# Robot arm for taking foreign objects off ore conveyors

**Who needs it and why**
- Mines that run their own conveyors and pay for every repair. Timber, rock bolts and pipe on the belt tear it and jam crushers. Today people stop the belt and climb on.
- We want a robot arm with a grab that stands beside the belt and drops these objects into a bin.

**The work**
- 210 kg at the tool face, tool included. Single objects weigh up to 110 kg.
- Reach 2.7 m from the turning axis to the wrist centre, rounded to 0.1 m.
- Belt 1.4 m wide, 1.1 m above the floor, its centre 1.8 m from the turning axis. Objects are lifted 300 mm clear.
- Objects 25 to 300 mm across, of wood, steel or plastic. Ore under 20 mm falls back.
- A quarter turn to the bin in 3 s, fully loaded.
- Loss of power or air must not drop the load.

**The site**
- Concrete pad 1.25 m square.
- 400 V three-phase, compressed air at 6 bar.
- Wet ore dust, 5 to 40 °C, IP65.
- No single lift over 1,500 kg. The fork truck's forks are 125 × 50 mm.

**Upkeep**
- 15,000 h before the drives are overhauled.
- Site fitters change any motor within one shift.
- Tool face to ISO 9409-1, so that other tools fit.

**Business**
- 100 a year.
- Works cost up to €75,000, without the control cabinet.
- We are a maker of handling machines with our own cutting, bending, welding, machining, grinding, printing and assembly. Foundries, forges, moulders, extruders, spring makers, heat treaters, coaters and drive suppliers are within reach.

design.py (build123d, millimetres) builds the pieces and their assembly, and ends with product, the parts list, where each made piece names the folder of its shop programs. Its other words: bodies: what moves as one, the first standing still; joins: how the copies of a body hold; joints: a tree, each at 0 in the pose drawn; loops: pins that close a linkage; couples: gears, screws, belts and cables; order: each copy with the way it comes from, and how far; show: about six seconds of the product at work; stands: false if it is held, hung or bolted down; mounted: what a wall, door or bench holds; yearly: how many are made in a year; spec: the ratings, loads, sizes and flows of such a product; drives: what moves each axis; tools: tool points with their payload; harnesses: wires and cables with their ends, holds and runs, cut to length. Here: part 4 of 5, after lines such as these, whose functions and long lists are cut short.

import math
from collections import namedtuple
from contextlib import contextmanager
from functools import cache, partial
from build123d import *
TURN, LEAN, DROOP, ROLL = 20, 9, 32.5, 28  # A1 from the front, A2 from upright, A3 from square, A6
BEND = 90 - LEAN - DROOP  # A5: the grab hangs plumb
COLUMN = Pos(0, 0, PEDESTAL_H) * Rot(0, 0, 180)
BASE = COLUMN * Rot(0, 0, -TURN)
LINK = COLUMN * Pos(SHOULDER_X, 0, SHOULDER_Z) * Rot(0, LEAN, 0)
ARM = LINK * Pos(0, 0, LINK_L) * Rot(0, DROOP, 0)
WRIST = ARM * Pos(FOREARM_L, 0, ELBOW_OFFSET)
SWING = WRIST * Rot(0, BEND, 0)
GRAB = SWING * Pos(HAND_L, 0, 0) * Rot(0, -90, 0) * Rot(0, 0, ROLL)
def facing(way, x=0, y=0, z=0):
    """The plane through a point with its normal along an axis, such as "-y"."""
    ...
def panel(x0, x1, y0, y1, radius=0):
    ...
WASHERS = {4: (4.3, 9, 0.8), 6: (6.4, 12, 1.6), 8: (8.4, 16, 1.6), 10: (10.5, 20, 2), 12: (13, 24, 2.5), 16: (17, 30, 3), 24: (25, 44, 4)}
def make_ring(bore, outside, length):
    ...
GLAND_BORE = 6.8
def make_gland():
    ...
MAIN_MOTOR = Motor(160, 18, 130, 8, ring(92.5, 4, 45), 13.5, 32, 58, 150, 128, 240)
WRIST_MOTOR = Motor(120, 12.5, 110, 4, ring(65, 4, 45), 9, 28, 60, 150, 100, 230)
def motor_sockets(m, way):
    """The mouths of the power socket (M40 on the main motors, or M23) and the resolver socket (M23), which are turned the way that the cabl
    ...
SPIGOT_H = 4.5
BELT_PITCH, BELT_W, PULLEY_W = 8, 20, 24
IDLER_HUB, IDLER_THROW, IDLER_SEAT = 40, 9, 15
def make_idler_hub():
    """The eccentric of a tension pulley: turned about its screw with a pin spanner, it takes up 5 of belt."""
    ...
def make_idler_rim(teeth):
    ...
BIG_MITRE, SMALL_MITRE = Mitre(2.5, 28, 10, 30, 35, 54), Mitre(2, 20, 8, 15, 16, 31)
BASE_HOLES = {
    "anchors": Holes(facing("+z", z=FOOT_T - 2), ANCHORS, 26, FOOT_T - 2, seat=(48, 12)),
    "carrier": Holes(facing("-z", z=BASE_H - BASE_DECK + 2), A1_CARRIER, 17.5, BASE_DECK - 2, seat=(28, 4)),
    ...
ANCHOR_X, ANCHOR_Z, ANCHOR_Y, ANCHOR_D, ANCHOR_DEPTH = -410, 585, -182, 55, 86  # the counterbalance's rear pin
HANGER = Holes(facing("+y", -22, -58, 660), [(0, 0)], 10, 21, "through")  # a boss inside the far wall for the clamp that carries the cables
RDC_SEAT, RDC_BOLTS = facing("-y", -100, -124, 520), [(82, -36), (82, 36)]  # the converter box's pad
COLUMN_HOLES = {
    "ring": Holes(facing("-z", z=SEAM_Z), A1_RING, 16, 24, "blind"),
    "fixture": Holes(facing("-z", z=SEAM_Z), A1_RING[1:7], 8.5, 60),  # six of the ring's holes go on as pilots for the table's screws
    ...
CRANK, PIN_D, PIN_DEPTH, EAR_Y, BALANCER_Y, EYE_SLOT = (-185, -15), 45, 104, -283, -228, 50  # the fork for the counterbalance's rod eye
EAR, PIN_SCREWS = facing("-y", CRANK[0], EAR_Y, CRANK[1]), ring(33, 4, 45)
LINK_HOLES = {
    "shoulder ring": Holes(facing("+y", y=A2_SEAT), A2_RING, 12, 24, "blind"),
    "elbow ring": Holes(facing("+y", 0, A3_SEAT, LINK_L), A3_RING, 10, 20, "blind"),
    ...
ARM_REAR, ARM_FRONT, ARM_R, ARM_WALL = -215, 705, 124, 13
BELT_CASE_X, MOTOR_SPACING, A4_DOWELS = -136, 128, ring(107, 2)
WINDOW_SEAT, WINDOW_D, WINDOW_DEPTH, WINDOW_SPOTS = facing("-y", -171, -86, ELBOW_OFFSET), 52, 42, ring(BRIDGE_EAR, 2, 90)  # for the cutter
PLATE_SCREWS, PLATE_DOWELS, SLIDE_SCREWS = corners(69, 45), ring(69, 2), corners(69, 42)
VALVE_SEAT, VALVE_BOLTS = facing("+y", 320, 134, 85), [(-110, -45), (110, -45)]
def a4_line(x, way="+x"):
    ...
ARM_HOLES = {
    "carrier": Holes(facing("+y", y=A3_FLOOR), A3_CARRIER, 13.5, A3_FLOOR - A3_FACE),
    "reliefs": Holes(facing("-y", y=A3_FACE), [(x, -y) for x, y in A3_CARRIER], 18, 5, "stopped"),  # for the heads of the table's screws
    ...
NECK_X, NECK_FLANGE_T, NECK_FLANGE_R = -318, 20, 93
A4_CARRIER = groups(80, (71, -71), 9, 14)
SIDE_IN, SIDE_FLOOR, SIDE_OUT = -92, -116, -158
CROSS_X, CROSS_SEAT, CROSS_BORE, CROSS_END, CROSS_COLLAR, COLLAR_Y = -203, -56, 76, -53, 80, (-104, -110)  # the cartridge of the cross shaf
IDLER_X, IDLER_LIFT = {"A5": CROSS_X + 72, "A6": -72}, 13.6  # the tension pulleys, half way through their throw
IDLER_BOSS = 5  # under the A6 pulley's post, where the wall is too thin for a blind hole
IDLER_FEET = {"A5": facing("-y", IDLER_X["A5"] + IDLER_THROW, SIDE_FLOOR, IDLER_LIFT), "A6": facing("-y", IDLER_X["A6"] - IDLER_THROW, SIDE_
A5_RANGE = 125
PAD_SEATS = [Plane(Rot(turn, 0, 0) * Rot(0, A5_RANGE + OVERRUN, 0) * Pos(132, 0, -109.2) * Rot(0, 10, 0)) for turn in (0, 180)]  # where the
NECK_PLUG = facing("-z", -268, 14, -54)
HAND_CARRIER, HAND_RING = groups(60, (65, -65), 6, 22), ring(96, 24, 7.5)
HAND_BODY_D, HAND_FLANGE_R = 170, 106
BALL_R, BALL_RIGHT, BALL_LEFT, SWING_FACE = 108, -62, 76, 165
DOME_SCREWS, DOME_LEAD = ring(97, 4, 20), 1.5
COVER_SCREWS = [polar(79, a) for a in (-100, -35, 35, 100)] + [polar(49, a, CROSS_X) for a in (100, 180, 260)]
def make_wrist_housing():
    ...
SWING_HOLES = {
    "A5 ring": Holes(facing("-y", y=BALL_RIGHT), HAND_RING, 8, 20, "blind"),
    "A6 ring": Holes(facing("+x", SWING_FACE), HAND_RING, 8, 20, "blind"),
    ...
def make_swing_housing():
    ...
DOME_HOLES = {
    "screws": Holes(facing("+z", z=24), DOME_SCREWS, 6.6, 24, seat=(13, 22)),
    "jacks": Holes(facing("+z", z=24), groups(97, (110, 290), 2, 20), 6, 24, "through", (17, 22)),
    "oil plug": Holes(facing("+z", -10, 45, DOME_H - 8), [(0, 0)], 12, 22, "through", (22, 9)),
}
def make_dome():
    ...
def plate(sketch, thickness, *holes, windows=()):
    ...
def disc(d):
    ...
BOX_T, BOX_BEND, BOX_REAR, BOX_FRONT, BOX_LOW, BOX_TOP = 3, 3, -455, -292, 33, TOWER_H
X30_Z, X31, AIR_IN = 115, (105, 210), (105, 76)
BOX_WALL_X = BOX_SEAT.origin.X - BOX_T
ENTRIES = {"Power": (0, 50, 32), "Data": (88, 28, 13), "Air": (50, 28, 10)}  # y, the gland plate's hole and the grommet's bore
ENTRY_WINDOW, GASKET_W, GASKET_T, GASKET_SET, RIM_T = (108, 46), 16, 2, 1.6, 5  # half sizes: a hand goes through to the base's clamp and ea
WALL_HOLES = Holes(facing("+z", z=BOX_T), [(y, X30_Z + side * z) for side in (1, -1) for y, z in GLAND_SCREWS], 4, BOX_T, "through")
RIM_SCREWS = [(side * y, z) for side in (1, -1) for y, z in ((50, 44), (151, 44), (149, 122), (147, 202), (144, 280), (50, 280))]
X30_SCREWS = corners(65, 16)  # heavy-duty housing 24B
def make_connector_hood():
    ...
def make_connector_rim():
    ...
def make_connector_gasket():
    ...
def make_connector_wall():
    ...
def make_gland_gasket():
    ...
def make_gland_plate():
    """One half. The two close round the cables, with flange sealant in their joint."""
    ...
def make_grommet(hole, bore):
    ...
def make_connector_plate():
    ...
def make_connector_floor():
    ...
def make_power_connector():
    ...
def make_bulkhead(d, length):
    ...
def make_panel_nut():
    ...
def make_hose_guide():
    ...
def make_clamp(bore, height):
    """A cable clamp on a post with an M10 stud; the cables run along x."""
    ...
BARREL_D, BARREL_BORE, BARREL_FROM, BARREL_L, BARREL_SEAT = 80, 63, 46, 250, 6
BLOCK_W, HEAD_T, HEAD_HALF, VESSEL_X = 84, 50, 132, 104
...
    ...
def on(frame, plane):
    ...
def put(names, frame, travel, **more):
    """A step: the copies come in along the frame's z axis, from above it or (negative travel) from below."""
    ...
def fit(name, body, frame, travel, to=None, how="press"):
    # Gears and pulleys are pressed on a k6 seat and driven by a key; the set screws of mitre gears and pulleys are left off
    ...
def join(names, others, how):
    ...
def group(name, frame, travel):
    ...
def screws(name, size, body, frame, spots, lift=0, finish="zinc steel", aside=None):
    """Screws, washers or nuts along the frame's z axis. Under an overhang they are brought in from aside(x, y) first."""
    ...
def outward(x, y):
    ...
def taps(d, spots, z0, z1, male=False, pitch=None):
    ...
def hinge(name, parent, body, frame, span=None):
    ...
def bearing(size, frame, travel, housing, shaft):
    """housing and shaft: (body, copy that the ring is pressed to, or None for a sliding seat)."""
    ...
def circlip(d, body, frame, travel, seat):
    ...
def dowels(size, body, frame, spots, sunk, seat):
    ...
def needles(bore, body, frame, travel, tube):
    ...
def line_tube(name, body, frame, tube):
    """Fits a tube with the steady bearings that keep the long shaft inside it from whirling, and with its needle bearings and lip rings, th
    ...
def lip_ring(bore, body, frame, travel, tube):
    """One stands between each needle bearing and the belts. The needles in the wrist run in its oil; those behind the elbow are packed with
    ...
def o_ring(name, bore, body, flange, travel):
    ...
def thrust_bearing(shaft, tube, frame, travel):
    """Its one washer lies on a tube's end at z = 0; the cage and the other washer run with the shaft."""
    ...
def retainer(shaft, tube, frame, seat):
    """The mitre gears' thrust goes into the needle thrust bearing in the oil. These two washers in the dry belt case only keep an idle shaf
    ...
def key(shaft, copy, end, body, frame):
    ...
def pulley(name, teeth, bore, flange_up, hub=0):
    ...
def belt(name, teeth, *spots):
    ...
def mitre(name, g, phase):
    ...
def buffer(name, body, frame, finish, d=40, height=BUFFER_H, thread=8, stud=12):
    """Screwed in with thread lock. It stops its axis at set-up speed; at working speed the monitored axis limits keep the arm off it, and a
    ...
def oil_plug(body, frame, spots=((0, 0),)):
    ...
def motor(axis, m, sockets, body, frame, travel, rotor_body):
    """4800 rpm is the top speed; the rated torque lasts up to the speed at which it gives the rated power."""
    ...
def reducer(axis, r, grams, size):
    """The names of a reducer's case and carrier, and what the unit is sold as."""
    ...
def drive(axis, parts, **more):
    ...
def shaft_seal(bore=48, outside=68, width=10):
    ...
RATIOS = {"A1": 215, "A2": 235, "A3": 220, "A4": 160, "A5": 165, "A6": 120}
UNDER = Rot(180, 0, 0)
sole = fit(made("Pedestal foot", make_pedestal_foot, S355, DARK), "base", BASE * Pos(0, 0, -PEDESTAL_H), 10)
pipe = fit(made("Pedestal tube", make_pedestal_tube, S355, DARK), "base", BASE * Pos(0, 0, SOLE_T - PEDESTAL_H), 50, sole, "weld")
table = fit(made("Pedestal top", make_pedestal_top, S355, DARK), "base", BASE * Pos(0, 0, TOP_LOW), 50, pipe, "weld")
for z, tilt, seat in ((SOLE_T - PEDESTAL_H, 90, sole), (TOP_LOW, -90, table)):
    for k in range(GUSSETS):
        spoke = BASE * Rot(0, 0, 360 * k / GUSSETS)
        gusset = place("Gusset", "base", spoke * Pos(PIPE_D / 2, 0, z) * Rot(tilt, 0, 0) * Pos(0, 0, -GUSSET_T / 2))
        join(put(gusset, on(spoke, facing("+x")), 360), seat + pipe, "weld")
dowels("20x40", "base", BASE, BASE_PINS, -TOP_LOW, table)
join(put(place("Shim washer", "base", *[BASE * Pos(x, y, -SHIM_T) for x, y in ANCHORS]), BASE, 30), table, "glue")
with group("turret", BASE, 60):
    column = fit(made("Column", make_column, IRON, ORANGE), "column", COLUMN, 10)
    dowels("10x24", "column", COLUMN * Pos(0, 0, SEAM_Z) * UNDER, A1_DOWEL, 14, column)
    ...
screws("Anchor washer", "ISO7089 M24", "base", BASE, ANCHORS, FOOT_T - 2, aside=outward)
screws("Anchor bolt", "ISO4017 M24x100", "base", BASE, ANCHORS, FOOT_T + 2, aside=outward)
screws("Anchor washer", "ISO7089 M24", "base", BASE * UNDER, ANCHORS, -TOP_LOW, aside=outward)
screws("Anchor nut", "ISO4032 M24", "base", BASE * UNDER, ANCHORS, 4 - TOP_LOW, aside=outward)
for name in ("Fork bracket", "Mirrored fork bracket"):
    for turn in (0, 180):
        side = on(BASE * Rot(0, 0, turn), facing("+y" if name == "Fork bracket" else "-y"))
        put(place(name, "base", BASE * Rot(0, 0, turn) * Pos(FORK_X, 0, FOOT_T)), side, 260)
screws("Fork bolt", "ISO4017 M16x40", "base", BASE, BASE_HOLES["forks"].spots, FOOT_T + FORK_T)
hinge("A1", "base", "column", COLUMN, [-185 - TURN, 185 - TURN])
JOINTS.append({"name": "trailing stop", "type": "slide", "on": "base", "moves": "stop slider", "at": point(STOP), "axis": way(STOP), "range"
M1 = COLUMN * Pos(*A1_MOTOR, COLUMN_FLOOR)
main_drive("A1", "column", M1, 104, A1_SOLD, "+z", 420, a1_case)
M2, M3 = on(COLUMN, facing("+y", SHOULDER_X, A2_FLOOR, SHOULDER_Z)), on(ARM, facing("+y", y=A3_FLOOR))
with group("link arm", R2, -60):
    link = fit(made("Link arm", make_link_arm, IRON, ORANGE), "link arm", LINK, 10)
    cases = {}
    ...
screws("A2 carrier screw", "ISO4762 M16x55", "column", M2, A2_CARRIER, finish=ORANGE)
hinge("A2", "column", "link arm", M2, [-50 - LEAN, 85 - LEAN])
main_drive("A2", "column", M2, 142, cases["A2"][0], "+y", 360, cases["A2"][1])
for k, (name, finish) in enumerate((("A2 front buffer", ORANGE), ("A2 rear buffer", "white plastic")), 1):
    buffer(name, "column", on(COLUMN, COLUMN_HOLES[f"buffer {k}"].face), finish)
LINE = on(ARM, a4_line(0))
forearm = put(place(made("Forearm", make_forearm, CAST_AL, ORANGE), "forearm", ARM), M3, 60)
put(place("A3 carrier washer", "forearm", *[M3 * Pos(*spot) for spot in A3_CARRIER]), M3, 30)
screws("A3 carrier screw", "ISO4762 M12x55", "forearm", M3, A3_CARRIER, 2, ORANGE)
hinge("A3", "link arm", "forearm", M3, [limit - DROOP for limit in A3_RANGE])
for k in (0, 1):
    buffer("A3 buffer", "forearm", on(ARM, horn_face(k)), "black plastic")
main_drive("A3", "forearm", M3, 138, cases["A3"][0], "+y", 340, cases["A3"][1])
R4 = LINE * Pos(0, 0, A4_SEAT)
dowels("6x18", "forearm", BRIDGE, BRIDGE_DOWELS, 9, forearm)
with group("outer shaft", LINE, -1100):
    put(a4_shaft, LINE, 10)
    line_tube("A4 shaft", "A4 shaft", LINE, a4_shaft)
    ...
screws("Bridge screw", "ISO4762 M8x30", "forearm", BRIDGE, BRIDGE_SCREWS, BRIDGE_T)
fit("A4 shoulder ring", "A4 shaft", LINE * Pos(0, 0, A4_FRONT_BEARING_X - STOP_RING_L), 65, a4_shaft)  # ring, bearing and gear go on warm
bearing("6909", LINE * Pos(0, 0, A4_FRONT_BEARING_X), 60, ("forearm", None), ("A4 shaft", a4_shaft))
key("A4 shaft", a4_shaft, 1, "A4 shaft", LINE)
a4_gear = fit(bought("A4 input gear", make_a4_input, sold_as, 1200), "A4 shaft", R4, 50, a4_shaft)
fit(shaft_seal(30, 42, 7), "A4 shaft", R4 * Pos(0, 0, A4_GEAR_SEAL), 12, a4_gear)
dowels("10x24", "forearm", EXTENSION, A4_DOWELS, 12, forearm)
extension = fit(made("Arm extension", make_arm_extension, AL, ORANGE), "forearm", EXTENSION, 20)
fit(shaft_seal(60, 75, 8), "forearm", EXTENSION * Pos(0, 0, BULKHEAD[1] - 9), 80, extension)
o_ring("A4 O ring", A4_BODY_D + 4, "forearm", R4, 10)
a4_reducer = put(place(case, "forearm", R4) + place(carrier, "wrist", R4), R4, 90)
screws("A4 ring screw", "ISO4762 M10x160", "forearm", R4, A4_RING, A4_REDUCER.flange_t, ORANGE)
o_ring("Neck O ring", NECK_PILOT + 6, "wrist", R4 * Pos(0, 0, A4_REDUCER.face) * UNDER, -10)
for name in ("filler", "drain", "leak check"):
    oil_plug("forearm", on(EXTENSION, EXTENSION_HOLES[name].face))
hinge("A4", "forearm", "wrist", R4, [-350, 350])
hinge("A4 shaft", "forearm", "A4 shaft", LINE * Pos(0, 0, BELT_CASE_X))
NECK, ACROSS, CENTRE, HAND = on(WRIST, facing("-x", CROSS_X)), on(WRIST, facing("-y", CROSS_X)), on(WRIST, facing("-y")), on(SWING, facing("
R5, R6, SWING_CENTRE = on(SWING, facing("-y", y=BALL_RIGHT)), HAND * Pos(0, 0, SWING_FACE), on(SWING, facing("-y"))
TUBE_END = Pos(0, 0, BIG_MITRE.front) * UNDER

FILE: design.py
with group("wrist", LINE, 1150):
    wrist = fit(made("Wrist housing", make_wrist_housing, IRON, ORANGE), "wrist", WRIST, 10)
    for seat in PAD_SEATS:
        buffer("A5 buffer", "wrist", on(WRIST, seat), ORANGE, 28, 6, 6, 8)
    with group("cross shafts", ACROSS, 150):
        cross_tube = fit("Cross tube", "A5 cross tube", ACROSS, 10)
        line_tube("Cross tube", "A5 cross tube", ACROSS, cross_tube)
        for z, travel in zip(CROSS_BEARINGS, (-40, 55)):
            if travel > 0:
                fit(made("Bearing spacer", make_bearing_spacer, S355, "blackened steel"), "wrist", ACROSS * Pos(0, 0, z - BEARING_SPACER_L), 80)
            bearing("6206", ACROSS * Pos(0, 0, z), travel, ("wrist", None), ("A5 cross tube", cross_tube))
        cross_cartridge = fit(made("Cross cartridge", make_cross_cartridge, C45, "blackened steel"), "wrist", ACROSS, 100)
        circlip(62, "wrist", ACROSS * Pos(0, 0, CROSS_BEARINGS[0]) * UNDER, 25, cross_cartridge)
        fit(shaft_seal(30, 47, 7), "wrist", ACROSS * Pos(0, 0, CROSS_SEAL), 45, cross_cartridge)
        fit(standard("Cartridge O ring", "ORING 71x3", "black rubber", material="rubber NBR"), "wrist", ACROSS * Pos(0, 0, sum(CROSS_GROOVE) / 2), -65)
        fit(made("Gear spacer", partial(make_thrust_sleeve, GEAR_SPACER_L), S355, "blackened steel"), "A5 cross tube", ACROSS * Pos(0, 0, BIG_MITRE.back), -35)
        for end in (0, 1):
            key("Cross tube", cross_tube, end, "A5 cross tube", ACROSS)
        big_wheel = fit(mitre("A5 mitre wheel", BIG_MITRE, 0.5), "A5 cross tube", ACROSS, -30, cross_tube)
        thrust_bearing("A6 cross shaft", "A5 cross tube", ACROSS * TUBE_END, 20)
        with group("cross shaft", ACROSS, -150):
            cross_shaft = fit("Cross shaft", "A6 cross shaft", ACROSS, 10)
            key("Cross shaft", cross_shaft, 0, "A6 cross shaft", ACROSS)
            small_wheel = fit(mitre("A6 mitre wheel", SMALL_MITRE, 0.5), "A6 cross shaft", ACROSS, -20, cross_shaft)
    circlip(CROSS_COLLAR, "wrist", ACROSS * Pos(0, 0, -COLLAR_Y[1]), 70, wrist)
    with group("inner shafts", NECK, 130):
        a5_shaft = fit("A5 shaft", "A5 shaft", LINE, 10)
        line_tube("A5 shaft", "A5 shaft", LINE, a5_shaft)
        fit(made("A5 shoulder ring", partial(make_shoulder_ring, "A5"), CRMO, "blackened steel"), "A5 shaft", LINE * Pos(0, 0, A5_BEARING_X - STOP_RING_L), 100, a5_shaft)
        bearing("6906", LINE * Pos(0, 0, A5_BEARING_X), 100, ("wrist", None), ("A5 shaft", a5_shaft))
        fit(made("Thrust sleeve", make_thrust_sleeve, S355, "blackened steel"), "A5 shaft", NECK * Pos(0, 0, BIG_MITRE.back), -90)
        fit(made("Bearing keeper", make_bearing_keeper, "steel DC01", "blackened steel"), "wrist", R4 * Pos(0, 0, A4_REDUCER.face + SPIGOT_H), 90)
        key("A5 shaft", a5_shaft, 1, "A5 shaft", LINE)
        big_pinion = fit(mitre("A5 mitre pinion", BIG_MITRE, 0), "A5 shaft", NECK, -30, a5_shaft)
        thrust_bearing("A6 shaft", "A5 shaft", NECK * TUBE_END, 20)
        with group("A6 shaft", LINE, 1230):
            a6_shaft = fit("A6 shaft", "A6 shaft", LINE, 10)
            key("A6 shaft", a6_shaft, 1, "A6 shaft", LINE)
            small_pinion = fit(mitre("A6 shaft pinion", SMALL_MITRE._replace(bore=17), 0), "A6 shaft", NECK, -20, a6_shaft)
    with group("hand", CENTRE, -130):
        swing = fit(made("Swing housing", make_swing_housing, CAST_AL, ORANGE), "hand", SWING, 10)
        case, carrier, sold_as = reducer("A5", HAND_REDUCER, (4200, 5800), 130)
        a5_unit = place(case, "hand", R5) + place(carrier, "wrist", CENTRE * Pos(0, 0, -BALL_RIGHT))
        a5_unit += place(bought("A5 input gear", make_a5_input, sold_as, 500), "A5 input", CENTRE * Pos(0, 0, -BALL_RIGHT))
        o_ring("Hand O ring", HAND_BODY_D + 4, "hand", R5, 10)
        put(a5_unit, R5, 45)
        screws("Hand ring screw", "ISO4762 M8x35", "hand", R5, HAND_RING, HAND_REDUCER.flange_t, ORANGE)
        fit(shaft_seal(40, 52, 7), "wrist", CENTRE * Pos(0, 0, SPIGOT_H - SIDE_IN - 7), 60, a5_unit[1:2])
        for z, travel in ((38, -20), (7 - A5_BELT_Y, 19)):
            needles(17, "A5 input", CENTRE * Pos(0, 0, z), travel, a5_unit[2:])
        lip_ring(17, "A5 input", CENTRE * Pos(0, 0, 20 - A5_BELT_Y), 6, a5_unit[2:])
        thrust_bearing("A6 centre shaft", "A5 input", CENTRE * TUBE_END, 120)
        with group("centre shaft", CENTRE, -255):
            centre_shaft = fit("Cross shaft", "A6 centre shaft", SWING_CENTRE, 10)
            key("Cross shaft", centre_shaft, 0, "A6 centre shaft", SWING_CENTRE)
            hand_wheel = fit("A6 mitre wheel", "A6 centre shaft", SWING_CENTRE, -20, centre_shaft)
        with group("cartridge", HAND, 160):
            cartridge = fit(made("Bearing cartridge", make_bearing_cartridge, AL, "aluminium"), "hand", HAND, 10, swing)
            pinion_shaft = fit("Pinion shaft", "A6 pinion shaft", HAND, 130)
            for z, travel in ((33, -30), (120, 60)):
                bearing("6003", HAND * Pos(0, 0, z), travel, ("hand", cartridge), ("A6 pinion shaft", pinion_shaft))
            fit(bought("Pinion shim", partial(make_ring, 17.1, 24, 2), "support washer DIN 988 17x24x2", 3), "A6 pinion shaft", HAND * Pos(0, 0, SMALL_MITRE.back), -20)
            for end in (0, 1):
                key("Pinion shaft", pinion_shaft, end, "A6 pinion shaft", HAND)
            hand_pinion = fit(mitre("A6 mitre pinion", SMALL_MITRE, 0), "A6 pinion shaft", HAND, -20, pinion_shaft)
        case, carrier, sold_as = reducer("A6", HAND_REDUCER, (4200, 5800), 100)
        FLANGE = R6 * Rot(0, 0, -ROLL)
        o_ring("Hand O ring", HAND_BODY_D + 4, "hand", R6, 10)
        a6_unit = put(place(case, "hand", R6) + place(carrier, "flange", FLANGE) + place(bought("A6 input gear", make_a6_input, sold_as, 450), "A6 pinion shaft", R6), R6, 45)
        join(a6_unit[2:], pinion_shaft, "press")
        bought("Sealing cap", partial(plate, disc(52.3), 7), "rubber-cased sealing cap 52x7", 18, "black rubber", material="rubber NBR")
        fit("Sealing cap", "flange", FLANGE * Pos(0, 0, HAND_REDUCER.face + SPIGOT_H - 7), 10, a6_unit[1:2])
        screws("Hand ring screw", "ISO4762 M8x35", "hand", R6, HAND_RING, HAND_REDUCER.flange_t, ORANGE)
        DOME = on(SWING, facing("+y", y=BALL_LEFT))
        with group("dome", DOME, 40):
            fit(made("Dome", make_dome, AL, ORANGE), "hand", DOME, 10)
            fit(standard("Dome O ring", "ORING 165x3", "black rubber", material="rubber NBR"), "hand", DOME * Pos(0, 0, -5), -10)
        screws("Dome screw", "ISO4762 M6x35", "hand", DOME, DOME_SCREWS, 24, ORANGE)
        screws("Oil plug, thread sealant", "ISO4762 M12x12", "hand", on(DOME, DOME_HOLES["oil plug"].face), [(0, 0)], finish=ORANGE)
        oil_plug("hand", on(SWING, SWING_HOLES["oil plugs"].face), SWING_HOLES["oil plugs"].spots)
    screws("A5 carrier screw", "ISO4762 M10x40", "wrist", CENTRE, HAND_CARRIER, -SIDE_FLOOR)
    bearing("6207", CENTRE * Pos(0, 0, A5_SUPPORT), 75, ("wrist", None), ("A5 input", a5_unit[2:]))
    fit(bought("Support washer", partial(make_ring, *SUPPORT_WASHER), "support washer DIN 988 35x45x2.5", 12), "A5 input", CENTRE * Pos(0, 0, -A5_BELT_Y - SUPPORT_WASHER[2]), 60)
    belts, idlers, IDLER_SOLD = {}, {}, f"eccentric tension pulley HTD {WRIST_TEETH}-8M-20 on sealed ball bearings"
    for axis, y, bore, post, ends in (("A5", A5_BELT_Y, 30, 2, ((ACROSS, "A5 cross tube", cross_tube), (CENTRE, "A5 input", a5_unit[2:]))),
                                      ("A6", A6_BELT_Y, 15, 30 - IDLER_BOSS, ((ACROSS, "A6 cross shaft", cross_shaft), (SWING_CENTRE, "A6 centre shaft", centre_shaft)))):
        idler = on(WRIST, facing("-y", IDLER_X[axis], IDLER_FEET[axis].origin.Y - post - 1, IDLER_LIFT)) * Rot(0, 0, 180 * (axis == "A6"))
        spacer = bought(f"{axis} idler spacer", partial(make_ring, 10.5, 20, post), f"steel spacer 10.5x20x{post}", 2 * post)
        fit(spacer, "wrist", idler * Pos(IDLER_THROW, 0, -post - 1), 45)
        idlers[axis] = place(bought("Idler rim", partial(make_idler_rim, WRIST_TEETH), IDLER_SOLD, 130), f"{axis} idler", idler)
        put(place(bought("Idler hub", make_idler_hub, IDLER_SOLD, 200), "wrist", idler) + idlers[axis], idler, 45)
        screws(f"{axis} idler screw, thread lock", f"ISO4762 M10x{30 if axis == 'A5' else 55}", "wrist", idler, [(IDLER_THROW, 0)], IDLER_SEAT)
        hinge(f"{axis} idler", "wrist", f"{axis} idler", idler * Pos(0, 0, PULLEY_W / 2))
        name, wheels = pulley(f"{axis} wrist pulley", WRIST_TEETH, bore, False), []
        for (frame, body, shaft), turn, tube in zip(ends, (Pos(0, 0, -y), Pos(0, 0, PULLEY_W - y) * UNDER), ("A5 cross tube", "A5 input")):
            if axis == "A6":
                retainer(body, tube, frame * Pos(0, 0, PULLEY_W - A5_BELT_Y), a5_unit[2:] if wheels else cross_tube)
                key("Cross shaft", shaft, 1, body, frame)
            if wheels:
                band = fit(belt(f"{axis} wrist belt", WRIST_TEETH, (CROSS_X, 0), (0, 0), (IDLER_X[axis], IDLER_LIFT)), "wrist", CENTRE * Pos(0, 0, -y), 55)
            wheels += put(place(name, body, frame * turn), frame, 55)
            join(wheels[-1:], shaft, "press")
        belts[axis] = {"between": wheels, "belt": band[0]}
    fit(made("Belt cover", make_belt_cover, AL, ORANGE), "wrist", CENTRE * Pos(0, 0, -SIDE_OUT), 25)
    screws("Belt cover screw", "ISO4762 M6x25", "wrist", CENTRE, COVER_SCREWS, COVER_HOLES["screws"].depth - SIDE_OUT)
screws("A4 carrier screw", "ISO4762 M10x35", "wrist", R4, A4_CARRIER, A4_REDUCER.face + NECK_FLANGE_T, ORANGE, outward)
oil_plug("wrist", on(WRIST, NECK_PLUG))
TOOL = FLANGE * Pos(0, 0, HAND_REDUCER.face)
flange = fit(made("Tool flange", make_tool_flange, CRMO, "blackened steel"), "flange", TOOL, 15)
screws("Tool flange screw", "ISO4762 M10x25", "flange", TOOL, HAND_CARRIER, 9)
hinge("A5", "wrist", "hand", on(WRIST, facing("+y", y=BALL_RIGHT)), [-A5_RANGE - BEND, A5_RANGE - BEND])
hinge("A6", "hand", "flange", R6, [ROLL - 350, ROLL + 350])
for name, parent, frame in (("A5 shaft", "wrist", R4), ("A6 shaft", "wrist", R4), ("A5 cross tube", "wrist", ACROSS), ("A6 cross shaft", "wrist", ACROSS),
                            ("A5 input", "wrist", CENTRE), ("A6 centre shaft", "hand", CENTRE), ("A6 pinion shaft", "hand", HAND)):
    hinge(name, parent, name, frame * Pos(0, 0, 60))

# ---- behind the elbow: two belts, a coupling and the three wrist motors
REAR = on(ARM, a4_line(ARM_REAR, "-x"))
M4, M5, M6 = [REAR * Pos(0, y, PLATE_T + z) * Rot(0, 0, 180) for y, z in ((MOTOR_SPACING, PLATE_T), (-MOTOR_SPACING, PLATE_T), (0, LANTERN_L))]
a4_belt = fit(belt("Motor belt", REAR_TEETH, (0, 0), (MOTOR_SPACING, 0)), "forearm", LINE * Pos(0, 0, A4_BELT_X) * Rot(0, 0, -90), -90)
key("A5 shaft", a5_shaft, 0, "A5 shaft", LINE)
a5_pulley = fit(pulley("A5 shaft pulley", REAR_TEETH, 30, True), "A5 shaft", LINE * Pos(0, 0, A5_BELT_X), -65, a5_shaft, "glue")  # its seat has to pass the needles, so it is a keyed slip fit with retaining compound
a5_belt = fit("Motor belt", "forearm", LINE * Pos(0, 0, A5_BELT_X) * Rot(0, 0, 90), -65)
key("A6 shaft", a6_shaft, 0, "A6 shaft", LINE)
bought("Shaft coupling", make_coupling, "metal bellows coupling 30 N m, 1 mm of axial travel, clamp hubs 28 and 17 with keyways", 330)
coupling = fit("Shaft coupling", "A6 shaft", LINE * Pos(0, 0, COUPLING_X - COUPLING_L), -40, a6_shaft, "clamp")
dowels("6x18", "forearm", REAR, PLATE_DOWELS, 9, forearm)
fit(made("Motor plate", make_motor_plate, S355, ORANGE), "forearm", REAR, 80)
screws("Motor plate screw, thread lock", "ISO4762 M8x25", "forearm", REAR, PLATE_SCREWS, PLATE_T)
fit(made("Motor lantern", make_motor_lantern, AL, ORANGE), "forearm", REAR * Pos(0, 0, PLATE_T), 75)
made("Motor slide", make_motor_slide, S355, ORANGE)
for axis, frame, hub, band, wheel in (("A4", M4, 43, a4_belt, a4_pulley), ("A5", M5, 15, a5_belt, a5_pulley)):
    slide = frame * Pos(0, 0, -PLATE_T) * Rot(0, 0, 180 * (axis == "A4"))
    o_ring("Slide O ring", SLIDE_SEAL, "forearm", slide * UNDER, -10)
    fit("Motor slide", "forearm", slide, 20)
    screws("Washer M8", "ISO7089 M8", "forearm", slide, SLIDE_SCREWS, PLATE_T)
    screws("Slide screw", "ISO4762 M8x35", "forearm", slide, SLIDE_SCREWS, PLATE_T + WASHERS[8][2])
    with group(f"{axis} motor", frame, 90):
        parts = motor(axis, WRIST_MOTOR, "-z", "forearm", frame, 10, f"{axis} rotor")
        driver = fit(pulley(f"{axis} motor pulley", REAR_TEETH, WRIST_MOTOR.shaft, True, hub), f"{axis} rotor", frame * Pos(0, 0, -5 - hub - PULLEY_W), -60, parts[1:2])
    screws("Wrist motor screw", "ISO4762 M8x20", "forearm", frame, WRIST_MOTOR.bolts, WRIST_MOTOR.flange)
    hinge(f"{axis} rotor", "forearm", f"{axis} rotor", frame)
    COUPLES.append({"follows": f"{axis} rotor", "drive": f"{axis} shaft", "between": driver + wheel, "belt": band[0]})
    drive(axis, parts, **({"with": "A4"} if axis == "A5" else {}))
parts = motor("A6", WRIST_MOTOR, "-z", "forearm", M6, 65, "A6 shaft")
join(coupling, parts[1:2], "clamp")
screws("A6 motor screw", "ISO4762 M8x100", "forearm", M6, WRIST_MOTOR.bolts, WRIST_MOTOR.flange)
screws("Lantern plug", "ISO4762 M12x12", "forearm", on(REAR * Pos(0, 0, PLATE_T), LANTERN_HOLES["clamp screw"].face), [(0, 0)])
WINDOWS = on(ARM, WINDOW_SEAT)
ORDER[-1].append({"put": place("Sealing cap", "forearm", *[WINDOWS * Pos(*spot, -8) for spot in WINDOW_SPOTS]), "path": [way(WINDOWS, z=20), way(ARM, z=300)]})
join(ORDER[-1][-1]["put"], ["Forearm-1"], "press")
drive("A6", parts, **{"with": "A5"})  # its motor turns with A4 as well
COUPLES += [
    {"follows": "A4 shaft", "drive": "A4", "ratio": RATIOS["A4"], "between": a4_gear + a4_reducer[1:], "unit": True},
    {"follows": "A5 input", "drive": "A5", "ratio": RATIOS["A5"], "between": [a5_unit[2], a5_unit[0]], "unit": True},
    {"follows": "A5 cross tube", "drive": "A5 input", **belts["A5"]},
    {"follows": "A5 shaft", "drive": "A5 cross tube", "ratio": 1, "between": big_pinion + big_wheel},
    {"follows": "A6 pinion shaft", "drive": "A6", "ratio": RATIOS["A6"], "between": [a6_unit[2], a6_unit[1]], "unit": True},
    {"follows": "A6 centre shaft", "drive": "A6 pinion shaft", "ratio": -1, "between": hand_wheel + hand_pinion},
    {"follows": "A6 cross shaft", "drive": "A6 centre shaft", **belts["A6"]},
    *[{"follows": f"{axis} idler", "drive": shaft, "between": idlers[axis] + belts[axis]["between"][:1], "belt": belts[axis]["belt"]}
      for axis, shaft in (("A5", "A5 cross tube"), ("A6", "A6 cross shaft"))],
    {"follows": "A6 shaft", "drive": "A6 cross shaft", "ratio": 1, "between": small_pinion + small_wheel},
]

# ---- grab
HALVES = {"front": GRAB, "rear": GRAB * Rot(0, 0, 180)}
ADAPTER = TOOL * Pos(0, 0, FLANGE_T) * UNDER
dowels("10x24", "flange", TOOL * Pos(0, 0, FLANGE_T), TOOL_DOWEL, 14, flange)
SWIVEL, SWIVEL_SOLD = R6 * Pos(0, 0, HAND_REDUCER.face + FLANGE_T) * UNDER, "rotary air feed-through for ISO 9409-1-160, two channels 10 bar, with torque strap"
put(place(bought("Air swivel hub", make_swivel_hub, SWIVEL_SOLD, 4200, "blackened steel", threads=taps(10, [(y, x) for x, y in TOOL_BOLTS], -ADAPTER_H, 22 - ADAPTER_H)), "flange", ADAPTER)
    + place(bought("Air swivel ring", make_swivel_ring, SWIVEL_SOLD, 1100, "aluminium"), "hand", SWIVEL), ADAPTER, -55)
screws("Strap screw", "ISO4762 M6x12", "hand", on(SWIVEL, facing("-x", -HAND_FLANGE_R, 0, STRAP_Z)), [(0, 0)], STRAP_T)
screws("Swivel screw", "ISO4762 M10x35", "flange", on(ADAPTER, ADAPTER_HOLES["screws"].face), TOOL_BOLTS)
with group("grab top", GRAB, -20):
    grab_top = fit(made("Grab top", make_grab_top, S355, GREY), "flange", GRAB * Pos(0, 0, FRAME_TOP), 10)
    dowels("10x24", "flange", GRAB * Pos(0, 0, -ADAPTER_H), GRAB_DOWEL, GRAB_T, grab_top)
screws("Adapter screw", "ISO4762 M10x30", "flange", GRAB * UNDER, TOOL_BOLTS, -FRAME_TOP)
for name, build, material, finish in (
        ("Frame web", make_frame_web, S355, GREY), ("Frame rail", make_frame_rail, S355, GREY), ("Frame sill", make_frame_sill, S355, GREY), ("Frame rib", make_frame_rib, S355, GREY),
        ("Pivot lug", make_pivot_lug, S355, "zinc steel"), ("Middle lug", make_middle_lug, S355, "zinc steel"), ("Lever guard", make_lever_guard, S235, "zinc steel"),
        ("Jaw tine", make_tine, "wear steel 450 HB", "steel"), ("Jaw drive tine", make_drive_tine, "wear steel 450 HB", "steel"), ("Jaw lever", make_jaw_lever, S355, "steel"),
        ("Lug cap", make_lug_cap, S355, "zinc steel"), ("Middle bush", make_middle_bush, "phosphor bronze", "bronze"),
        ("Jaw axle", make_jaw_axle, CRMO, "chrome"), ("Jaw tube", make_jaw_tube, CRMO, "steel"), ("Collar bush", make_collar_bush, "phosphor bronze", "bronze"),
        ("Trunnion block", make_trunnion_block, AL, "aluminium"), ("Clevis", make_clevis, C45, "zinc steel")):
    made(name, build, material, finish)
for kind, finish in (("Knee", "#d9b56a plastic"), ("Tip", "#e6d8c0 plastic")):
    for gap in sorted(set(GAPS)):
        made(f"{kind} sleeve {gap}", partial(make_sleeve, kind, gap), POM, finish)


def bolts(name, size, body, frame, spots, grip, aside=None):
    """Bolts or threaded rods from above z = 0, with a washer and a lock nut under the grip."""
    thread = size.split()[1].partition("x")[0]
    if size.startswith("ROD"):
        screws(name, size, body, frame, spots, (float(size.partition("x")[2]) - grip) / 2)
        nuts(thread, body, frame, spots)
    else:
        screws(name, size, body, frame, spots)
    nuts(thread, body, frame * Pos(0, 0, -grip) * UNDER, [(x, -y) for x, y in spots], aside)


def nuts(thread, body, frame, spots, aside=None):
    screws(f"Washer {thread}", f"ISO7089 {thread}", body, frame, spots, aside=aside)
    screws(f"Lock nut {thread}", f"ISO10511 {thread}", body, frame, spots, WASHERS[int(thread[1:])][2], aside=aside)


def upright(frame, x, y, z=0):
    """A side view (x, z) whose thickness runs from y toward -y."""
    return on(frame, facing("-y", x, y, z))


AIR_SOLD = "pneumatic cylinder ISO 15552, bore 80, stroke 125, 6 bar, double-acting, rod extended by 20, rod thread 28 long, with trunnion and pilot check valves"
CYLINDERS = {}
bought("Trunnion bush", partial(make_ring, 20.08, 23.05, 20), "wrapped plain bearing bush 20x23x20", 15, "bronze")

with group("grab", GRAB, -30):
    deck = fit(made("Grab deck", make_grab_deck, S355, "zinc steel"), "flange", GRAB * Pos(0, 0, DECK_LOW), 10)
    for half in HALVES.values():
        for y in (LUG_Y + LUG_T, -LUG_Y):
            join(put(place("Pivot lug", "flange", upright(half, PIVOT_X, y, PIVOT_Z)), GRAB, -20), deck, "weld")
        fit("Lever guard", "flange", half * Pos(288, LEVER_Y - 8, DECK_TOP) * Rot(0, 0, 90), 20, deck, "weld")
    for side, half in HALVES.items():
        jaw, barrel, ram = f"{side} jaw", f"{side} cylinder", f"{side} ram"
        at = partial(upright, half, PIVOT_X, z=PIVOT_Z)
        pin_x, pin_z = PIVOT_X + LEVER_PIN[0] - TRUNNION_X, PIVOT_Z + LEVER_PIN[1] - TRUNNION_Z
        CYLINDERS[side] = cylinder = half * Pos(TRUNNION_X, LEVER_Y, TRUNNION_Z) * Rot(0, -math.degrees(math.atan2(pin_z, pin_x)), 0)
        clevis = cylinder * Pos(math.hypot(pin_x, pin_z), 0, 0)
        with group(jaw, GRAB, -200):
            quill = fit("Jaw tube", jaw, at(QUILL_L / 2), 10)
            fit("Jaw lever", jaw, at(LEVER_Y + LEVER_T / 2), -QUILL_L)
            for k in (1, 2, 0, 3, 4, 5):  # from the lever outward
                fit("Jaw drive tine" if k in (1, 2) else "Jaw tine", jaw, at(TINES[k] + TINE_T / 2), QUILL_L if k > 1 else -QUILL_L, quill, "weld")
            # All that follows is fitted to the coated weldment.
            screws("Lever screw, thread lock", "ISO4762 M10x20", jaw, at(TINES[2] - TINE_T / 2), LEVER_BOLTS, aside=outward)
            screws("Lever bolt, thread lock", "ISO4017 M10x20", jaw, at(TINES[1] + TINE_T / 2) * UNDER, [(x, -y) for x, y in LEVER_BOLTS], aside=outward)
            middle = at(MIDDLE_LUG_Y + LUG_T / 2)
            for seat in (at(MIDDLE_LUG_Y), at(MIDDLE_LUG_Y) * Rot(0, 0, 180)):
                put(place("Middle bush", "flange", seat), on(seat, facing("+x")), 60)
            put(place("Middle lug", "flange", middle), GRAB, 60)
            put(place("Lug cap", "flange", middle), GRAB, -60)
            screws("Lug cap screw, thread lock", "ISO4762 M8x30", "flange", on(middle, CAP_HOLES.face), CAP_SCREWS)
            for seat in (at(TINES[0] - TINE_T / 2) * UNDER, at(TINES[-1] + TINE_T / 2)):
                fit("Collar bush", jaw, seat, 15, quill)
            for kind, spot, size in (("Knee", KNEE, "ROD M12x384"), ("Tip", TIP, "ROD M8x372")):
                for y, gap in zip(TINES, GAPS):
                    put(place(f"{kind} sleeve {gap}", jaw, at(y - TINE_T / 2) * Pos(*spot)), on(half, facing("+x")), 60)
                bolts(f"{kind} rod", size, jaw, at(-QUILL_L / 2), [spot], QUILL_L)
        fit("Jaw axle", "flange", at(0), 440)
        screws("Lug bolt", "ISO4017 M8x25", "flange", half, LUG_BOLTS, DECK_TOP)
        for end in (at(-AXLE_END), at(AXLE_END) * UNDER):
            nuts("M16", "flange", end, [(0, 0)])
        with group(barrel, GRAB, 110):
            parts = place(bought("Air cylinder", make_air_cylinder, AIR_SOLD, 3600, "aluminium"), barrel, cylinder)
            parts += place(bought("Air ram", make_air_ram, AIR_SOLD, 1400, "chrome", threads=[{"male": True, "d": 20, "pitch": 1.5, "from": [0, 0, 0], "to": [28, 0, 0]}]),
                           ram, clevis * Pos(-CLEVIS_L, 0, 0))
            put(parts, GRAB, 10)
            put(place("Clevis", ram, clevis), on(clevis, facing("+x")), 32)  # screwed on with thread lock
            for y, travel in ((TRUNNION_HALF + TRUNNION_T, -25), (-TRUNNION_HALF, 25)):
                seat = upright(half, TRUNNION_X, LEVER_Y + y, TRUNNION_Z)
                with group(f"{side} {'left' if y > 0 else 'right'} trunnion", seat, travel):
                    block = fit("Trunnion block", "flange", seat, 10)
                    fit("Trunnion bush", "flange", seat * Pos(0, 0, 1), 25, block)
        screws("Trunnion bolt", "ISO4017 M10x30", "flange", half * UNDER, [(x, -y) for x, y in TRUNNION_BOLTS], -DECK_LOW)
        head = on(clevis, CLEVIS_HOLES["pin"].face)
        pin = fit(bought("Clevis pin", make_clevis_pin, "headed clevis pin 16x50 with a groove", 85), ram, head, 52)
        join(put(place(standard("Pin clip", "DIN6799 12"), ram, head * Pos(0, 0, -45.82) * Rot(0, 0, 180)), on(clevis, facing("+x")), 22), pin, "snap")
        hinge(jaw, "flange", jaw, on(half, facing("+y", PIVOT_X, 0, PIVOT_Z)), [JAW_OPEN, JAW_SHUT])
        hinge(f"{barrel} swing", "flange", barrel, on(cylinder, facing("+y")))
        JOINTS.append({"name": f"{ram} stroke", "type": "slide", "on": barrel, "moves": ram, "at": point(cylinder), "axis": way(cylinder, 1, 0, 0), "range": [-9, STROKE - 9]})
        LOOPS.append({"between": [ram, jaw], "at": point(clevis), "axis": way(clevis, 0, 1, 0)})
        DRIVES.append({"joint": jaw, "by": parts, "rated": 400, "peak": 450, "speed": 60})
    for side, half in HALVES.items():
        with group(f"{side} frame", GRAB, 130):
            sill = fit("Frame sill", "flange", half * Pos(0, 0, DECK_TOP), 10)
            web = put(place("Frame web", "flange", upright(half, 0, WEB_Y + WEB_T)), GRAB, 20)
            rail = fit("Frame rail", "flange", half * Pos(0, 0, FRAME_TOP - RAIL_T), 20)
            ribs = put(place("Frame rib", "flange", *[on(half, facing("+x", x - WEB_T / 2)) for x in (RIB_X, -RIB_X)]), on(half, facing("+y")), 55)
            join(web, sill + rail, "weld")
            join(ribs, sill + rail + web, "weld")
        bolts("Deck bolt", "ISO4017 M10x35", "flange", half * Pos(0, 0, DECK_TOP + SILL_T), DECK_BOLTS, SILL_T + GRAB_T)
bolts("Top bolt", "ISO4017 M10x40", "flange", GRAB * Pos(0, 0, -ADAPTER_H), both(TOP_BOLTS), GRAB_T + RAIL_T, lambda x, y: (0, y))

# ---- valves and resolver converter
VALVES = on(ARM, VALVE_SEAT)
fit(made("Valve bracket", make_valve_bracket, S235, "zinc steel"), "forearm", VALVES, 20)
screws("Valve bracket screw, thread lock", "ISO4762 M8x16", "forearm", VALVES, VALVE_BOLTS, BRACKET_T)
VALVE_BLOCK, REGULATOR = VALVES * Pos(*VALVE_AT, BRACKET_T), VALVES * Pos(*REGULATOR_AT, BRACKET_T)
fit(bought("Valve block", make_valve_block, "pneumatic valve terminal, three 5/2 solenoid valves 24 V 3 W, with pressure switch", 1100, "#c8c8c0 plastic"), "forearm", VALVE_BLOCK, 20)
fit(bought("Filter regulator", make_regulator, "air filter regulator G3/8 with gauge", 450, "#b4b4b0 plastic"), "forearm", REGULATOR, 20)
screws("Valve screw", "ISO4762 M5x16", "forearm", VALVES, BRACKET_HOLES["units"].spots, BRACKET_T + 10)
RDC = on(COLUMN, RDC_SEAT) * Pos(-RDC_EAR, 0, 0)
fit(made("Converter box", make_converter_box, AL, "aluminium"), "column", RDC, 8)
screws("Converter box screw", "ISO4762 M6x40", "column", on(COLUMN, RDC_SEAT), RDC_BOLTS, RDC_H)
fit(made("Converter board", make_converter_board, "FR4", "green"), "column", RDC * Pos(0, BOARD_Y, RDC_POST), 25)
screws("Board screw", "ISO4762 M3x8", "column", RDC * Pos(0, BOARD_Y, RDC_POST), BOARD_SCREWS, BOARD_T)
bought("Cable gland", make_gland, "EMC cable gland M12x1.5 with a contact spring for the screen, nickel-plated brass", 12, "nickel", threads=taps(12, [(0, 0)], 0, -8, True, 1.5))
GLANDS = [on(RDC, facing("+y", x, RDC_W / 2, RDC_PORT_Z)) for x in RDC_PORTS]
put(place("Cable gland", "column", *GLANDS), GLANDS[0], 10)

# ---- clamps for the cable set, which is laid, clamped and earthed while the base's tunnel and the converter box are still open
HOLDS, STUD = {}, taps(10, [(0, 0)], 0, -10, True)
for hold, name, bore, height, body, frame, holes in (
        ("base", "Cable clamp", 36, 100, "base", BASE, BASE_HOLES["clamp"]),
        ("hanger", "Hanger clamp", 36, 60, "column", COLUMN, HANGER),
        ("riser", "Cable clamp", 36, 100, "column", COLUMN, COLUMN_HOLES["riser clamp"]),
        ("tail", "Tall cable clamp", 32, 100, "column", COLUMN, COLUMN_HOLES["tail clamp"]),
        ("low", "Conduit clamp", 52, 48, "column", COLUMN, COLUMN_HOLES["low clamp"]),
        ("side", "Conduit clamp", 52, 48, "column", COLUMN, COLUMN_HOLES["side clamp"]),
        ("link", "Conduit clamp", 52, 48, "link arm", LINK, LINK_HOLES["clamps"]),
        ("arm", "Conduit clamp", 52, 48, "forearm", ARM, ARM_HOLES["side clamp"]),
        ("top", "Low cable clamp", 30, 36, "forearm", ARM, ARM_HOLES["top clamp"]),
        ("rear", "Small cable clamp", 22, 42, "forearm", ARM, ARM_HOLES["rear clamp"])):
    bought(name, partial(make_clamp, bore, height), f"hinged cable clamp {bore} on a post {height} with M10 stud", 2 * bore + height, "black plastic", threads=STUD)
    for k, spot in enumerate(holes.spots):
        seat = on(frame, holes.face) * Pos(*spot) * Rot(0, 0, {"hanger": 90, "low": 30, "link": 90, "arm": 85}.get(hold, 0))
        clamp = fit(name, body, seat, 12)
        HOLDS[hold + " top" * k] = {"by": clamp[0], "at": point(seat, z=height), "along": way(seat, 1, 0, 0)}
    if hold == "base":
        BASE_STEPS.append(ORDER[-1].pop())
    if hold == "hanger":
        ORDER[-1][-1] = {"put": clamp, "path": [way(seat, z=45), way(COLUMN, z=250)]}
EARTHS = {body: on(frame, row.face) * Pos(*row.spots[0]) for body, frame, row in (("base", BASE, BASE_HOLES["earth"]), ("link arm", LINK, LINK_HOLES["earth"]))}
for body, seat in EARTHS.items():
    screws("Earth washer", "ISO7089 M6", body, seat, [(0, 0)])
    screws("Earth screw", "ISO4762 M6x12", body, seat, [(0, 0)], WASHERS[6][2])
fit(bought("Hose guide", make_hose_guide, "hose guide ring 28 with M10 stud", 25, "black plastic", threads=STUD), "forearm",
    on(LINE * Pos(0, 0, ARM_FRONT), EXTENSION_HOLES["hose clamp"].face), 12)

# ---- connector box, seal-welded all round: it goes on over the cables' ends, the gland plate closes round them, and the connector plate shuts it
PANEL_X = BOX_REAR - GASKET_SET - BOX_T
PANEL, WALL, RIM = on(BASE, facing("-x", PANEL_X)), on(BASE, facing("+x", BOX_WALL_X)), on(BASE, facing("+x", BOX_REAR))
with group("connector box", PANEL, 80):
    hood = fit(made("Connector hood", make_connector_hood, "steel DC01", PALE), "base", BASE, 10)
    floor = fit(made("Connector floor", make_connector_floor, "steel DC01", PALE), "base", BASE * Pos(0, 0, BOX_LOW), -10, hood, "weld")
    fit(made("Connector rim", make_connector_rim, S235, PALE), "base", RIM, -10, hood + floor, "weld")
    fit(made("Connector wall", make_connector_wall, "steel DC01", PALE), "base", WALL, 70, hood + floor, "weld")
bought("Sealing washer", partial(make_ring, 8.4, 19, 2), "stainless washer 8.4x19 with a bonded EPDM seal", 3)
standard("Hood screw", "ISO4762 M8x16", "zinc steel")
INSIDE, ROOF = (on(BASE, BASE_HOLES[row].face.offset(BOX_T)) for row in ("box", "stop cover"))
for name, lift in (("Sealing washer", 0), ("Hood screw", 2)):
    for y, z in BASE_HOLES["box"].spots:
        ORDER[-1].append({"put": place(name, "base", INSIDE * Pos(y, z, lift)), "path": [way(INSIDE, z=30), way(INSIDE, -y / 8, -8, 0), way(INSIDE, z=95)]})
    put(place(name, "base", *[ROOF * Pos(*spot, lift) for spot in BASE_HOLES["stop cover"].spots]), ROOF, 20)
ENTRY, halves = WALL * Pos(0, X30_Z, -GASKET_SET - BOX_T), []
GASKET_SOLD = "EPDM flat gasket 2 thick, cut to size"
fit(bought("Gland gasket", make_gland_gasket, GASKET_SOLD + " 248x124", 25, "black rubber", material="rubber EPDM"), "base", WALL * Pos(0, X30_Z, -GASKET_T), -110)
made("Gland plate", make_gland_plate, "steel DC01", "zinc steel")
for seat in (ENTRY * Pos(0, 0, BOX_T) * UNDER, ENTRY):
    halves += put(place("Gland plate", "base", seat), ENTRY, -110)
screws("Lid screw", "ISO4762 M4x10", "base", WALL * UNDER, [(y, -z) for y, z in WALL_HOLES.spots], GASKET_SET + BOX_T)
for name, (y, hole, bore) in ENTRIES.items():
    bought(f"{name} grommet", partial(make_grommet, hole, bore), f"split sealing grommet IP65 for a hole of {hole}, inserts to suit its cables", hole - 20, "black rubber", material="rubber EPDM")
    HOLDS[f"{name} entry"] = {"by": fit(f"{name} grommet", "base", ENTRY * Pos(y, 0), -12, halves, "snap")[0], "at": point(ENTRY, y), "along": way(ENTRY)}
X30 = PANEL * Pos(0, -X30_Z, 0)
fit(bought("Connector gasket", make_connector_gasket, GASKET_SOLD + " 318x252", 40, "black rubber", material="rubber EPDM"), "base", RIM * Pos(0, 0, -GASKET_T), -8)
with group("connector plate", PANEL, 45):
    fit(made("Connector plate", make_connector_plate, "steel DC01", PALE), "base", on(BASE, facing("+x", PANEL_X)), 10)
    fit(bought("Power connector", make_power_connector, "modular heavy-duty connector 24B, 690 V, twelve poles 70 A, 24 poles 25 A and two earth terminals, bulkhead housing and hood", 700, "#e0e0dc paint"), "base", X30, 15)
    bolts("Connector screw", "ISO4762 M4x16", "base", X30 * Pos(0, 0, 5), X30_SCREWS, 5 + BOX_T)
    bought("Panel nut", make_panel_nut, "lock nut M20x1.5", 6, "nickel", threads=taps(20, [(0, 0)], 0, 4, pitch=1.5))
    for name, sold_as, d, (y, z) in (("Data socket", "M23 bulkhead socket, 17 poles", 25, X31), ("Air inlet", "bulkhead push-in fitting 10", 19, AIR_IN)):
        fit(bought(name, partial(make_bulkhead, d, 36), sold_as, 70, "nickel", threads=taps(20, [(0, 0)], 0, -12, True, 1.5)), "base", PANEL * Pos(y, -z, 0), 14)
        fit("Panel nut", "base", PANEL * Pos(y, -z, -BOX_T) * UNDER, 12)
screws("Lid screw", "ISO4762 M4x10", "base", PANEL, [(y, -z) for y, z in RIM_SCREWS])
fit(bought("Lid seal", make_lid_seal, "EPDM foam cord 3x3", 3, "black rubber", material="foam"), "column", RDC * Pos(0, 0, RDC_H - LID_GROOVE[2]), 8)
fit(made("Converter lid", make_converter_lid, "aluminium 5052-H32", "aluminium"), "column", RDC * Pos(0, 0, RDC_H), 8)
screws("Lid screw", "ISO4762 M4x10", "column", RDC, RDC_HOLES["lid"].spots, RDC_H + 3)

# The stroke drives 0.4 l into 1.7 l of nitrogen; at 45 C that gives 255 bar, and the disc bursts at 315.
ANCHOR, CRANK_PIN = on(COLUMN, facing("-y", ANCHOR_X, BALANCER_Y, ANCHOR_Z)), on(LINK, facing("-y", CRANK[0], BALANCER_Y, CRANK[1]))
SPAN = (CRANK_PIN.position - ANCHOR.position).length
BALANCER = Plane(origin=ANCHOR.position, x_dir=Vector(way(COLUMN, 0, 1, 0)).cross(CRANK_PIN.position - ANCHOR.position), z_dir=CRANK_PIN.position - ANCHOR.position).location
PISTON_Z, HEAD = SPAN - EYE_NECK - ROD_L, BALANCER * Pos(0, 0, HEAD_Z)
for name, d in (("Anchor bush", JOURNAL_D), ("Crank bush", PIN_D)):  # pressed in, each closes to 0.04 over its size
    bought(name, partial(make_ring, d + 0.12, d + 2 * BUSH_WALL + 0.08, 40), f"wrapped plain bearing bush {d}x{d + 2 * BUSH_WALL:g}x40, PTFE-lined", round(2.5 * d), "bronze")
with group("counterbalance", BALANCER, -100):
    eye = fit(made("Balancer eye", make_balancer_eye, C45, BLACK, threads=taps(12, TIE_RODS, BARREL_FROM + BARREL_SEAT, BARREL_FROM + BARREL_SEAT - 20)), "balancer", BALANCER, 10)
    for turn in (Rot(), UNDER):
        fit("Anchor bush", "balancer", ANCHOR * turn * Pos(0, 0, 2), 45, eye)
    bought("Barrel seal", partial(make_ring, PISTON_GROOVES["seal"][0], BARREL_BORE + 1.2, 4.6), "polyurethane piston seal for a groove 63x54.5x5, 400 bar", 5, "black rubber", material="TPU")
    bought("Guide ring", partial(plate, disc(BARREL_BORE - GUIDE_PLAY) - disc(PISTON_GROOVES["guide ring"][0]) - panel(0, BARREL_BORE, -1, 1), 9.5), "split piston guide ring 63x58x9.7", 6, "brown plastic", material="PTFE")
    fit(made("Balancer barrel", make_balancer_barrel, S355, BLACK), "balancer", BALANCER * Pos(0, 0, BARREL_FROM), 20)
    with group("piston", BALANCER, 260):
        piston = fit(made("Piston rod", make_piston_rod, CRMO, "chrome", threads=taps(24, [(0, 0)], ROD_L + ROD_RELIEF, ROD_L + ROD_THREAD, True)), "piston", BALANCER * Pos(0, 0, PISTON_Z), 10)
        fit("Barrel seal", "piston", BALANCER * Pos(0, 0, PISTON_Z + PISTON_GROOVES["seal"][1] + 0.2), -30)
        fit("Guide ring", "piston", BALANCER * Pos(0, 0, PISTON_Z + PISTON_GROOVES["guide ring"][1] + 0.1), -20, piston, "snap")
    with group("balancer head", HEAD, 240):
        head = fit(made("Balancer head", make_balancer_head, C45, BLACK), "balancer", HEAD, 10)
        fit(standard("Barrel O ring", "ORING 68x2.5", "black rubber", material="rubber NBR"), "balancer", HEAD * Pos(0, 0, BARREL_SEAT + BARREL_GROOVE[2] / 2), -12)
    fit(bought("Rod seal", partial(make_ring, ROD_D, ROD_SEAL[0] + 1.2, 9), "polyurethane rod seal for a groove 36x46x10, 400 bar", 8, "black rubber", material="TPU"), "balancer", HEAD * Pos(0, 0, HEAD_T - 9), 200)
    gland = fit(made("Rod gland", make_rod_gland, "phosphor bronze", "bronze"), "balancer", HEAD * Pos(0, 0, HEAD_T), 200)
    bought("Rod wiper", partial(make_ring, ROD_D, WIPER[0] + 1.2, WIPER[1]), "press-in rod wiper 36x46x7", 10, "black rubber", material="rubber NBR")
    fit("Rod wiper", "balancer", HEAD * Pos(0, 0, HEAD_T + GLAND_T - WIPER[1]), 200, gland)
    screws("Tie rod", "ROD M12x348", "balancer", HEAD, TIE_RODS, HEAD_T + GLAND_T + 17)  # class 8.8
    screws("Tie rod nut", "ISO10511 M12", "balancer", HEAD, TIE_RODS, HEAD_T + GLAND_T)
    for name, sold_as, sizes, grams in (("Filling coupling", "hydraulic test coupling with check valve and cap, 400 bar", (19, 16, 36), 70),
                                        ("Burst disc", "burst disc plug 315 bar", (18, 9, 14), 45), ("Pressure gauge", "glycerine-filled pressure gauge 50, 0 to 400 bar", (52, 16, 44), 160)):
        bought(name, partial(make_port_fitting, *sizes), f"{sold_as}, stud M14x1.5 with captive seal", grams, threads=taps(14, [(0, 0)], 0, -12, True))
        fit(name, "balancer", on(HEAD, HEAD_HOLES[name].face), 14)
    bought("Breather", partial(plate, disc(6), 7), "screw-in sintered bronze filter plug M6x7, precoated with thread lock", 1, "bronze", threads=taps(6, [(0, 0)], 7, 0, True))
    fit("Breather", "balancer", on(BALANCER, EYE_HOLES["breather"].face.offset(-7)), 9)
    bought("Accumulator", make_accumulator, "diaphragm accumulator 0.95 l, 330 bar, nitrogen at 126 bar, sealed stud M18x1.5", 4200, BLACK, threads=taps(18, [(0, 0)], 0, -14, True))
    put(place("Accumulator", "balancer", *[HEAD * UNDER * Pos(x, 0, 0) for x in (VESSEL_X, -VESSEL_X)]), HEAD, -14)
    rod_eye = fit(made("Rod eye", make_rod_eye, C45, BLACK, threads=taps(24, [(0, 0)], -EYE_NECK, ROD_THREAD + 3 - EYE_NECK)), "piston", BALANCER * Pos(0, 0, SPAN), 30)
    screws("Rod eye set screw, thread lock", "ISO4026 M8x10", "piston", on(BALANCER * Pos(0, 0, SPAN), ROD_EYE_HOLES["set screw"].face), [(0, 0)])
    fit("Crank bush", "piston", CRANK_PIN * Pos(0, 0, -20), 45, rod_eye)
ANCHOR_PIN = ANCHOR * Pos(0, 0, BLOCK_W / 2 + 1)
fit(made("Anchor pin", make_anchor_pin, CRMO, "blackened steel"), "column", ANCHOR_PIN, 180)
screws("Anchor pin screw, thread lock", "ISO4762 M16x160", "column", ANCHOR_PIN, [(0, 0)], PIN_HEAD - PIN_WELL)
fit(made("Crank pin", make_crank_pin, CRMO, "blackened steel"), "link arm", on(LINK, EAR), 120)
screws("Crank pin screw, thread lock", "ISO4762 M8x25", "link arm", on(LINK, EAR), PIN_SCREWS, PIN_HEAD)
hinge("balancer swing", "column", "balancer", ANCHOR)

JOINTS.append({"name": "balancer stroke", "type": "slide", "on": "balancer", "moves": "piston", "at": point(HEAD), "axis": way(BALANCER),
               "range": [BARREL_FROM - PISTON_Z, BARREL_FROM + BARREL_L - PISTON_L - PISTON_Z]})
LOOPS.append({"between": ["piston", "link arm"], "at": point(CRANK_PIN), "axis": way(CRANK_PIN)})

# ================================================================ cable set
# The cabinet (left out) feeds everything, and its two-channel stop circuit takes the torque off all six drives and lets the brakes fall.
#   400 V from six servo drives, X30: A1 to A3 22 A each (54 A peak) on 6 mm2 and M40 plugs, A4 to A6 8 A each (20 A peak) on 1.5 mm2 and M23 plugs.
#     The cores have thin PTFE walls, which keeps the cables slim for the twist of A1.
#   24 V from the drives' brake outputs, X30: 1 A a brake, 1.5 A for A2's, in the same cables.
#   24 V 0.5 A and the RS-485 pair, X31: the converter board on the column, which reads the six resolvers and winding sensors.
#     Each winding has a twisted pair; the screens end in the glands of the converter box and in the plugs' shells.
#     The cabinet stores each motor's turns while the brakes hold; they are set, and found again after a repair, at the zero holes.
#   24 V 0.2 A from two outputs, X31: the valves on the forearm; one input reads their pressure switch.
#   Earth, X30: its housing bonds the connector box; base and link arm have a wire each; column and forearm are bonded by their motors.
#   Air at 6 bar: inlet, regulator, valves, two blue hoses, the feed-through at A6, both ends of both cylinders.
ENDS = {
    "X30": {"on": "Connector plate-1", "drawn": "Power connector-1", "by": "heavy-duty 38", "fitted_in_place": True, "amps": 70, "mm2": 6, "at": point(X30, z=-12), "out": way(X30, z=-1),
            "after": "Lid seal-1"},  # its wired insert comes through the plate's window, and is screwed into the housing from outside
    "X31": {"on": "Connector plate-1", "drawn": "Data socket-1", "by": "M23 17", "fitted_in_place": True, "at": point(PANEL, X31[0], -X31[1], -12), "out": way(PANEL, z=-1)},
    "air": {"on": "Air inlet-1", "by": "fitting", "at": point(PANEL, AIR_IN[0], -AIR_IN[1], -12), "out": way(PANEL, z=-1)},
    "regulator": {"on": "Filter regulator-1", "by": "fitting", "at": point(REGULATOR, 21, 0, 24), "out": way(REGULATOR, 1, 0, 0)},
    "regulator out": {"on": "Filter regulator-1", "by": "fitting", "at": point(REGULATOR, -21, 0, 24), "out": way(REGULATOR, -1, 0, 0)},
    "valves in": {"on": "Valve block-1", "by": "fitting", "at": point(VALVE_BLOCK, 54, REGULATOR_AT[1] - VALVE_AT[1], 24), "out": way(VALVE_BLOCK, 1, 0, 0)},
    **{f"{body} earth": {"on": f"Earth screw-{k}", "by": "ring M6", "at": point(EARTHS[body]), "out": way(EARTHS[body], *out), "row": way(EARTHS[body])}
       for k, body, out in ((1, "base", (-1, 0, 0)), (2, "link arm", (0.4, -0.9, 0)))},
    **{end: {"on": "Valve block-1", "by": plug, "at": point(VALVE_BLOCK, x, -38, 23), "out": way(VALVE_BLOCK, 0, -1, 0)} for end, plug, x in (("valves", "M12 5", 0), ("pressure", "M12 4", 34))},
}
for k, port in enumerate(PORTS):
    ENDS[port] = {"board": "Converter board-1", "ref": f"J{k + 1}", "fitted_in_place": True, "keyed": "each cable reaches only the header behind its own gland"}
    HOLDS[f"{port} gland"] = {"by": f"Cable gland-{k + 1}", "at": point(GLANDS[k], z=6), "along": way(GLANDS[k])}
HOLDS["fan"] = {"at": point(COLUMN, -239, -125, 735), "along": way(COLUMN, -0.92, 0.38, 0.1)}
POWER_CABLES, RESOLVER_CABLES = [], []
EARTH_WIRES = [["PE", f"X30.{pin}", f"{body} earth.1", "6 mm2 green-yellow flex"] for pin, body in enumerate(EARTHS, 37)]
for k, (m, sockets, frame) in enumerate(((MAIN_MOTOR, "+z", M1), (MAIN_MOTOR, "+y", M2), (MAIN_MOTOR, "+y", M3), (WRIST_MOTOR, "-z", M4), (WRIST_MOTOR, "-z", M5), (WRIST_MOTOR, "-z", M6)), 1):
    for end, plug, mouth in zip((f"XM{k}", f"XP{k}"), ("M40 6" if m is MAIN_MOTOR else "M23 6", "M23 12"), motor_sockets(m, sockets)):
        ENDS[end] = {"on": f"A{k} motor stator-1", "by": plug, "at": point(on(frame, mouth)), "out": way(on(frame, mouth)), "keyed": "coding of the insert"}
    mm2, amps, d = (6, 22, 12) if m is MAIN_MOTOR else (1.5, 8, 8)
    brake = 1.5 if k == 2 else 1
    cores = zip(("U", "V", "PE", "BRAKE+", "BRAKE-", "W"), ("brown", "black", "green-yellow", "red 0.5 mm2", "blue 0.5 mm2", "grey"), (amps, amps, 0, brake, brake, amps))
    POWER_CABLES.append({"kind": f"grey 4x{mm2}+2x0.5 screened PTFE robot cable", "d": d, "from": "X30", "to": f"XM{k}",
                         "cores": [[f"M{k}_{net}", str(6 * k - 6 + pin), str(pin), colour, load] for pin, (net, colour, load) in enumerate(cores, 1)]})
    cores = zip(resolver_nets(k), ("white", "green", "grey", "blue", "brown", "yellow", "pink", "red"))
    RESOLVER_CABLES.append({"kind": "grey 8x0.25 twisted-pair screened robot cable", "d": GLAND_BORE, "from": f"R{k}", "to": f"XP{k}",
                            "cores": [[net, str(pin), str(pin), colour, 0.05] for pin, (net, colour) in enumerate(cores, 1)]})
ENDS["XM2"]["exit"] = way(COLUMN, -0.8, -0.6, 0)  # an angled plug


def lead(frame, *spots):
    return [point(frame, *spot) for spot in spots]


def hose(start, end):
    return {"kind": "blue PU hose 10x7", "d": 10, "from": start, "to": end}


def harness(name, runs, cables, **more):
    named = [stop for run in runs for stop in (run["via"] if isinstance(run, dict) else run) if isinstance(stop, str)]
    return {"name": name, "ends": {n: ENDS[n] for n in named if n in ENDS}, "holds": {n: HOLDS[n] for n in named if n in HOLDS}, "runs": runs, "cables": cables, **more}


def signals(end, first, *nets):
    return {"kind": "grey 3x0.75 robot cable", "d": 5.7, "from": "X31", "to": end,
            "cores": [[net, str(first + k), pin, colour, 0.2] for k, (net, pin, colour) in enumerate(zip(nets, "134", ("brown", "blue", "black")))]}


def fitting(copy, frame):
    return {"on": copy, "by": "fitting", "at": point(frame), "out": way(frame)}
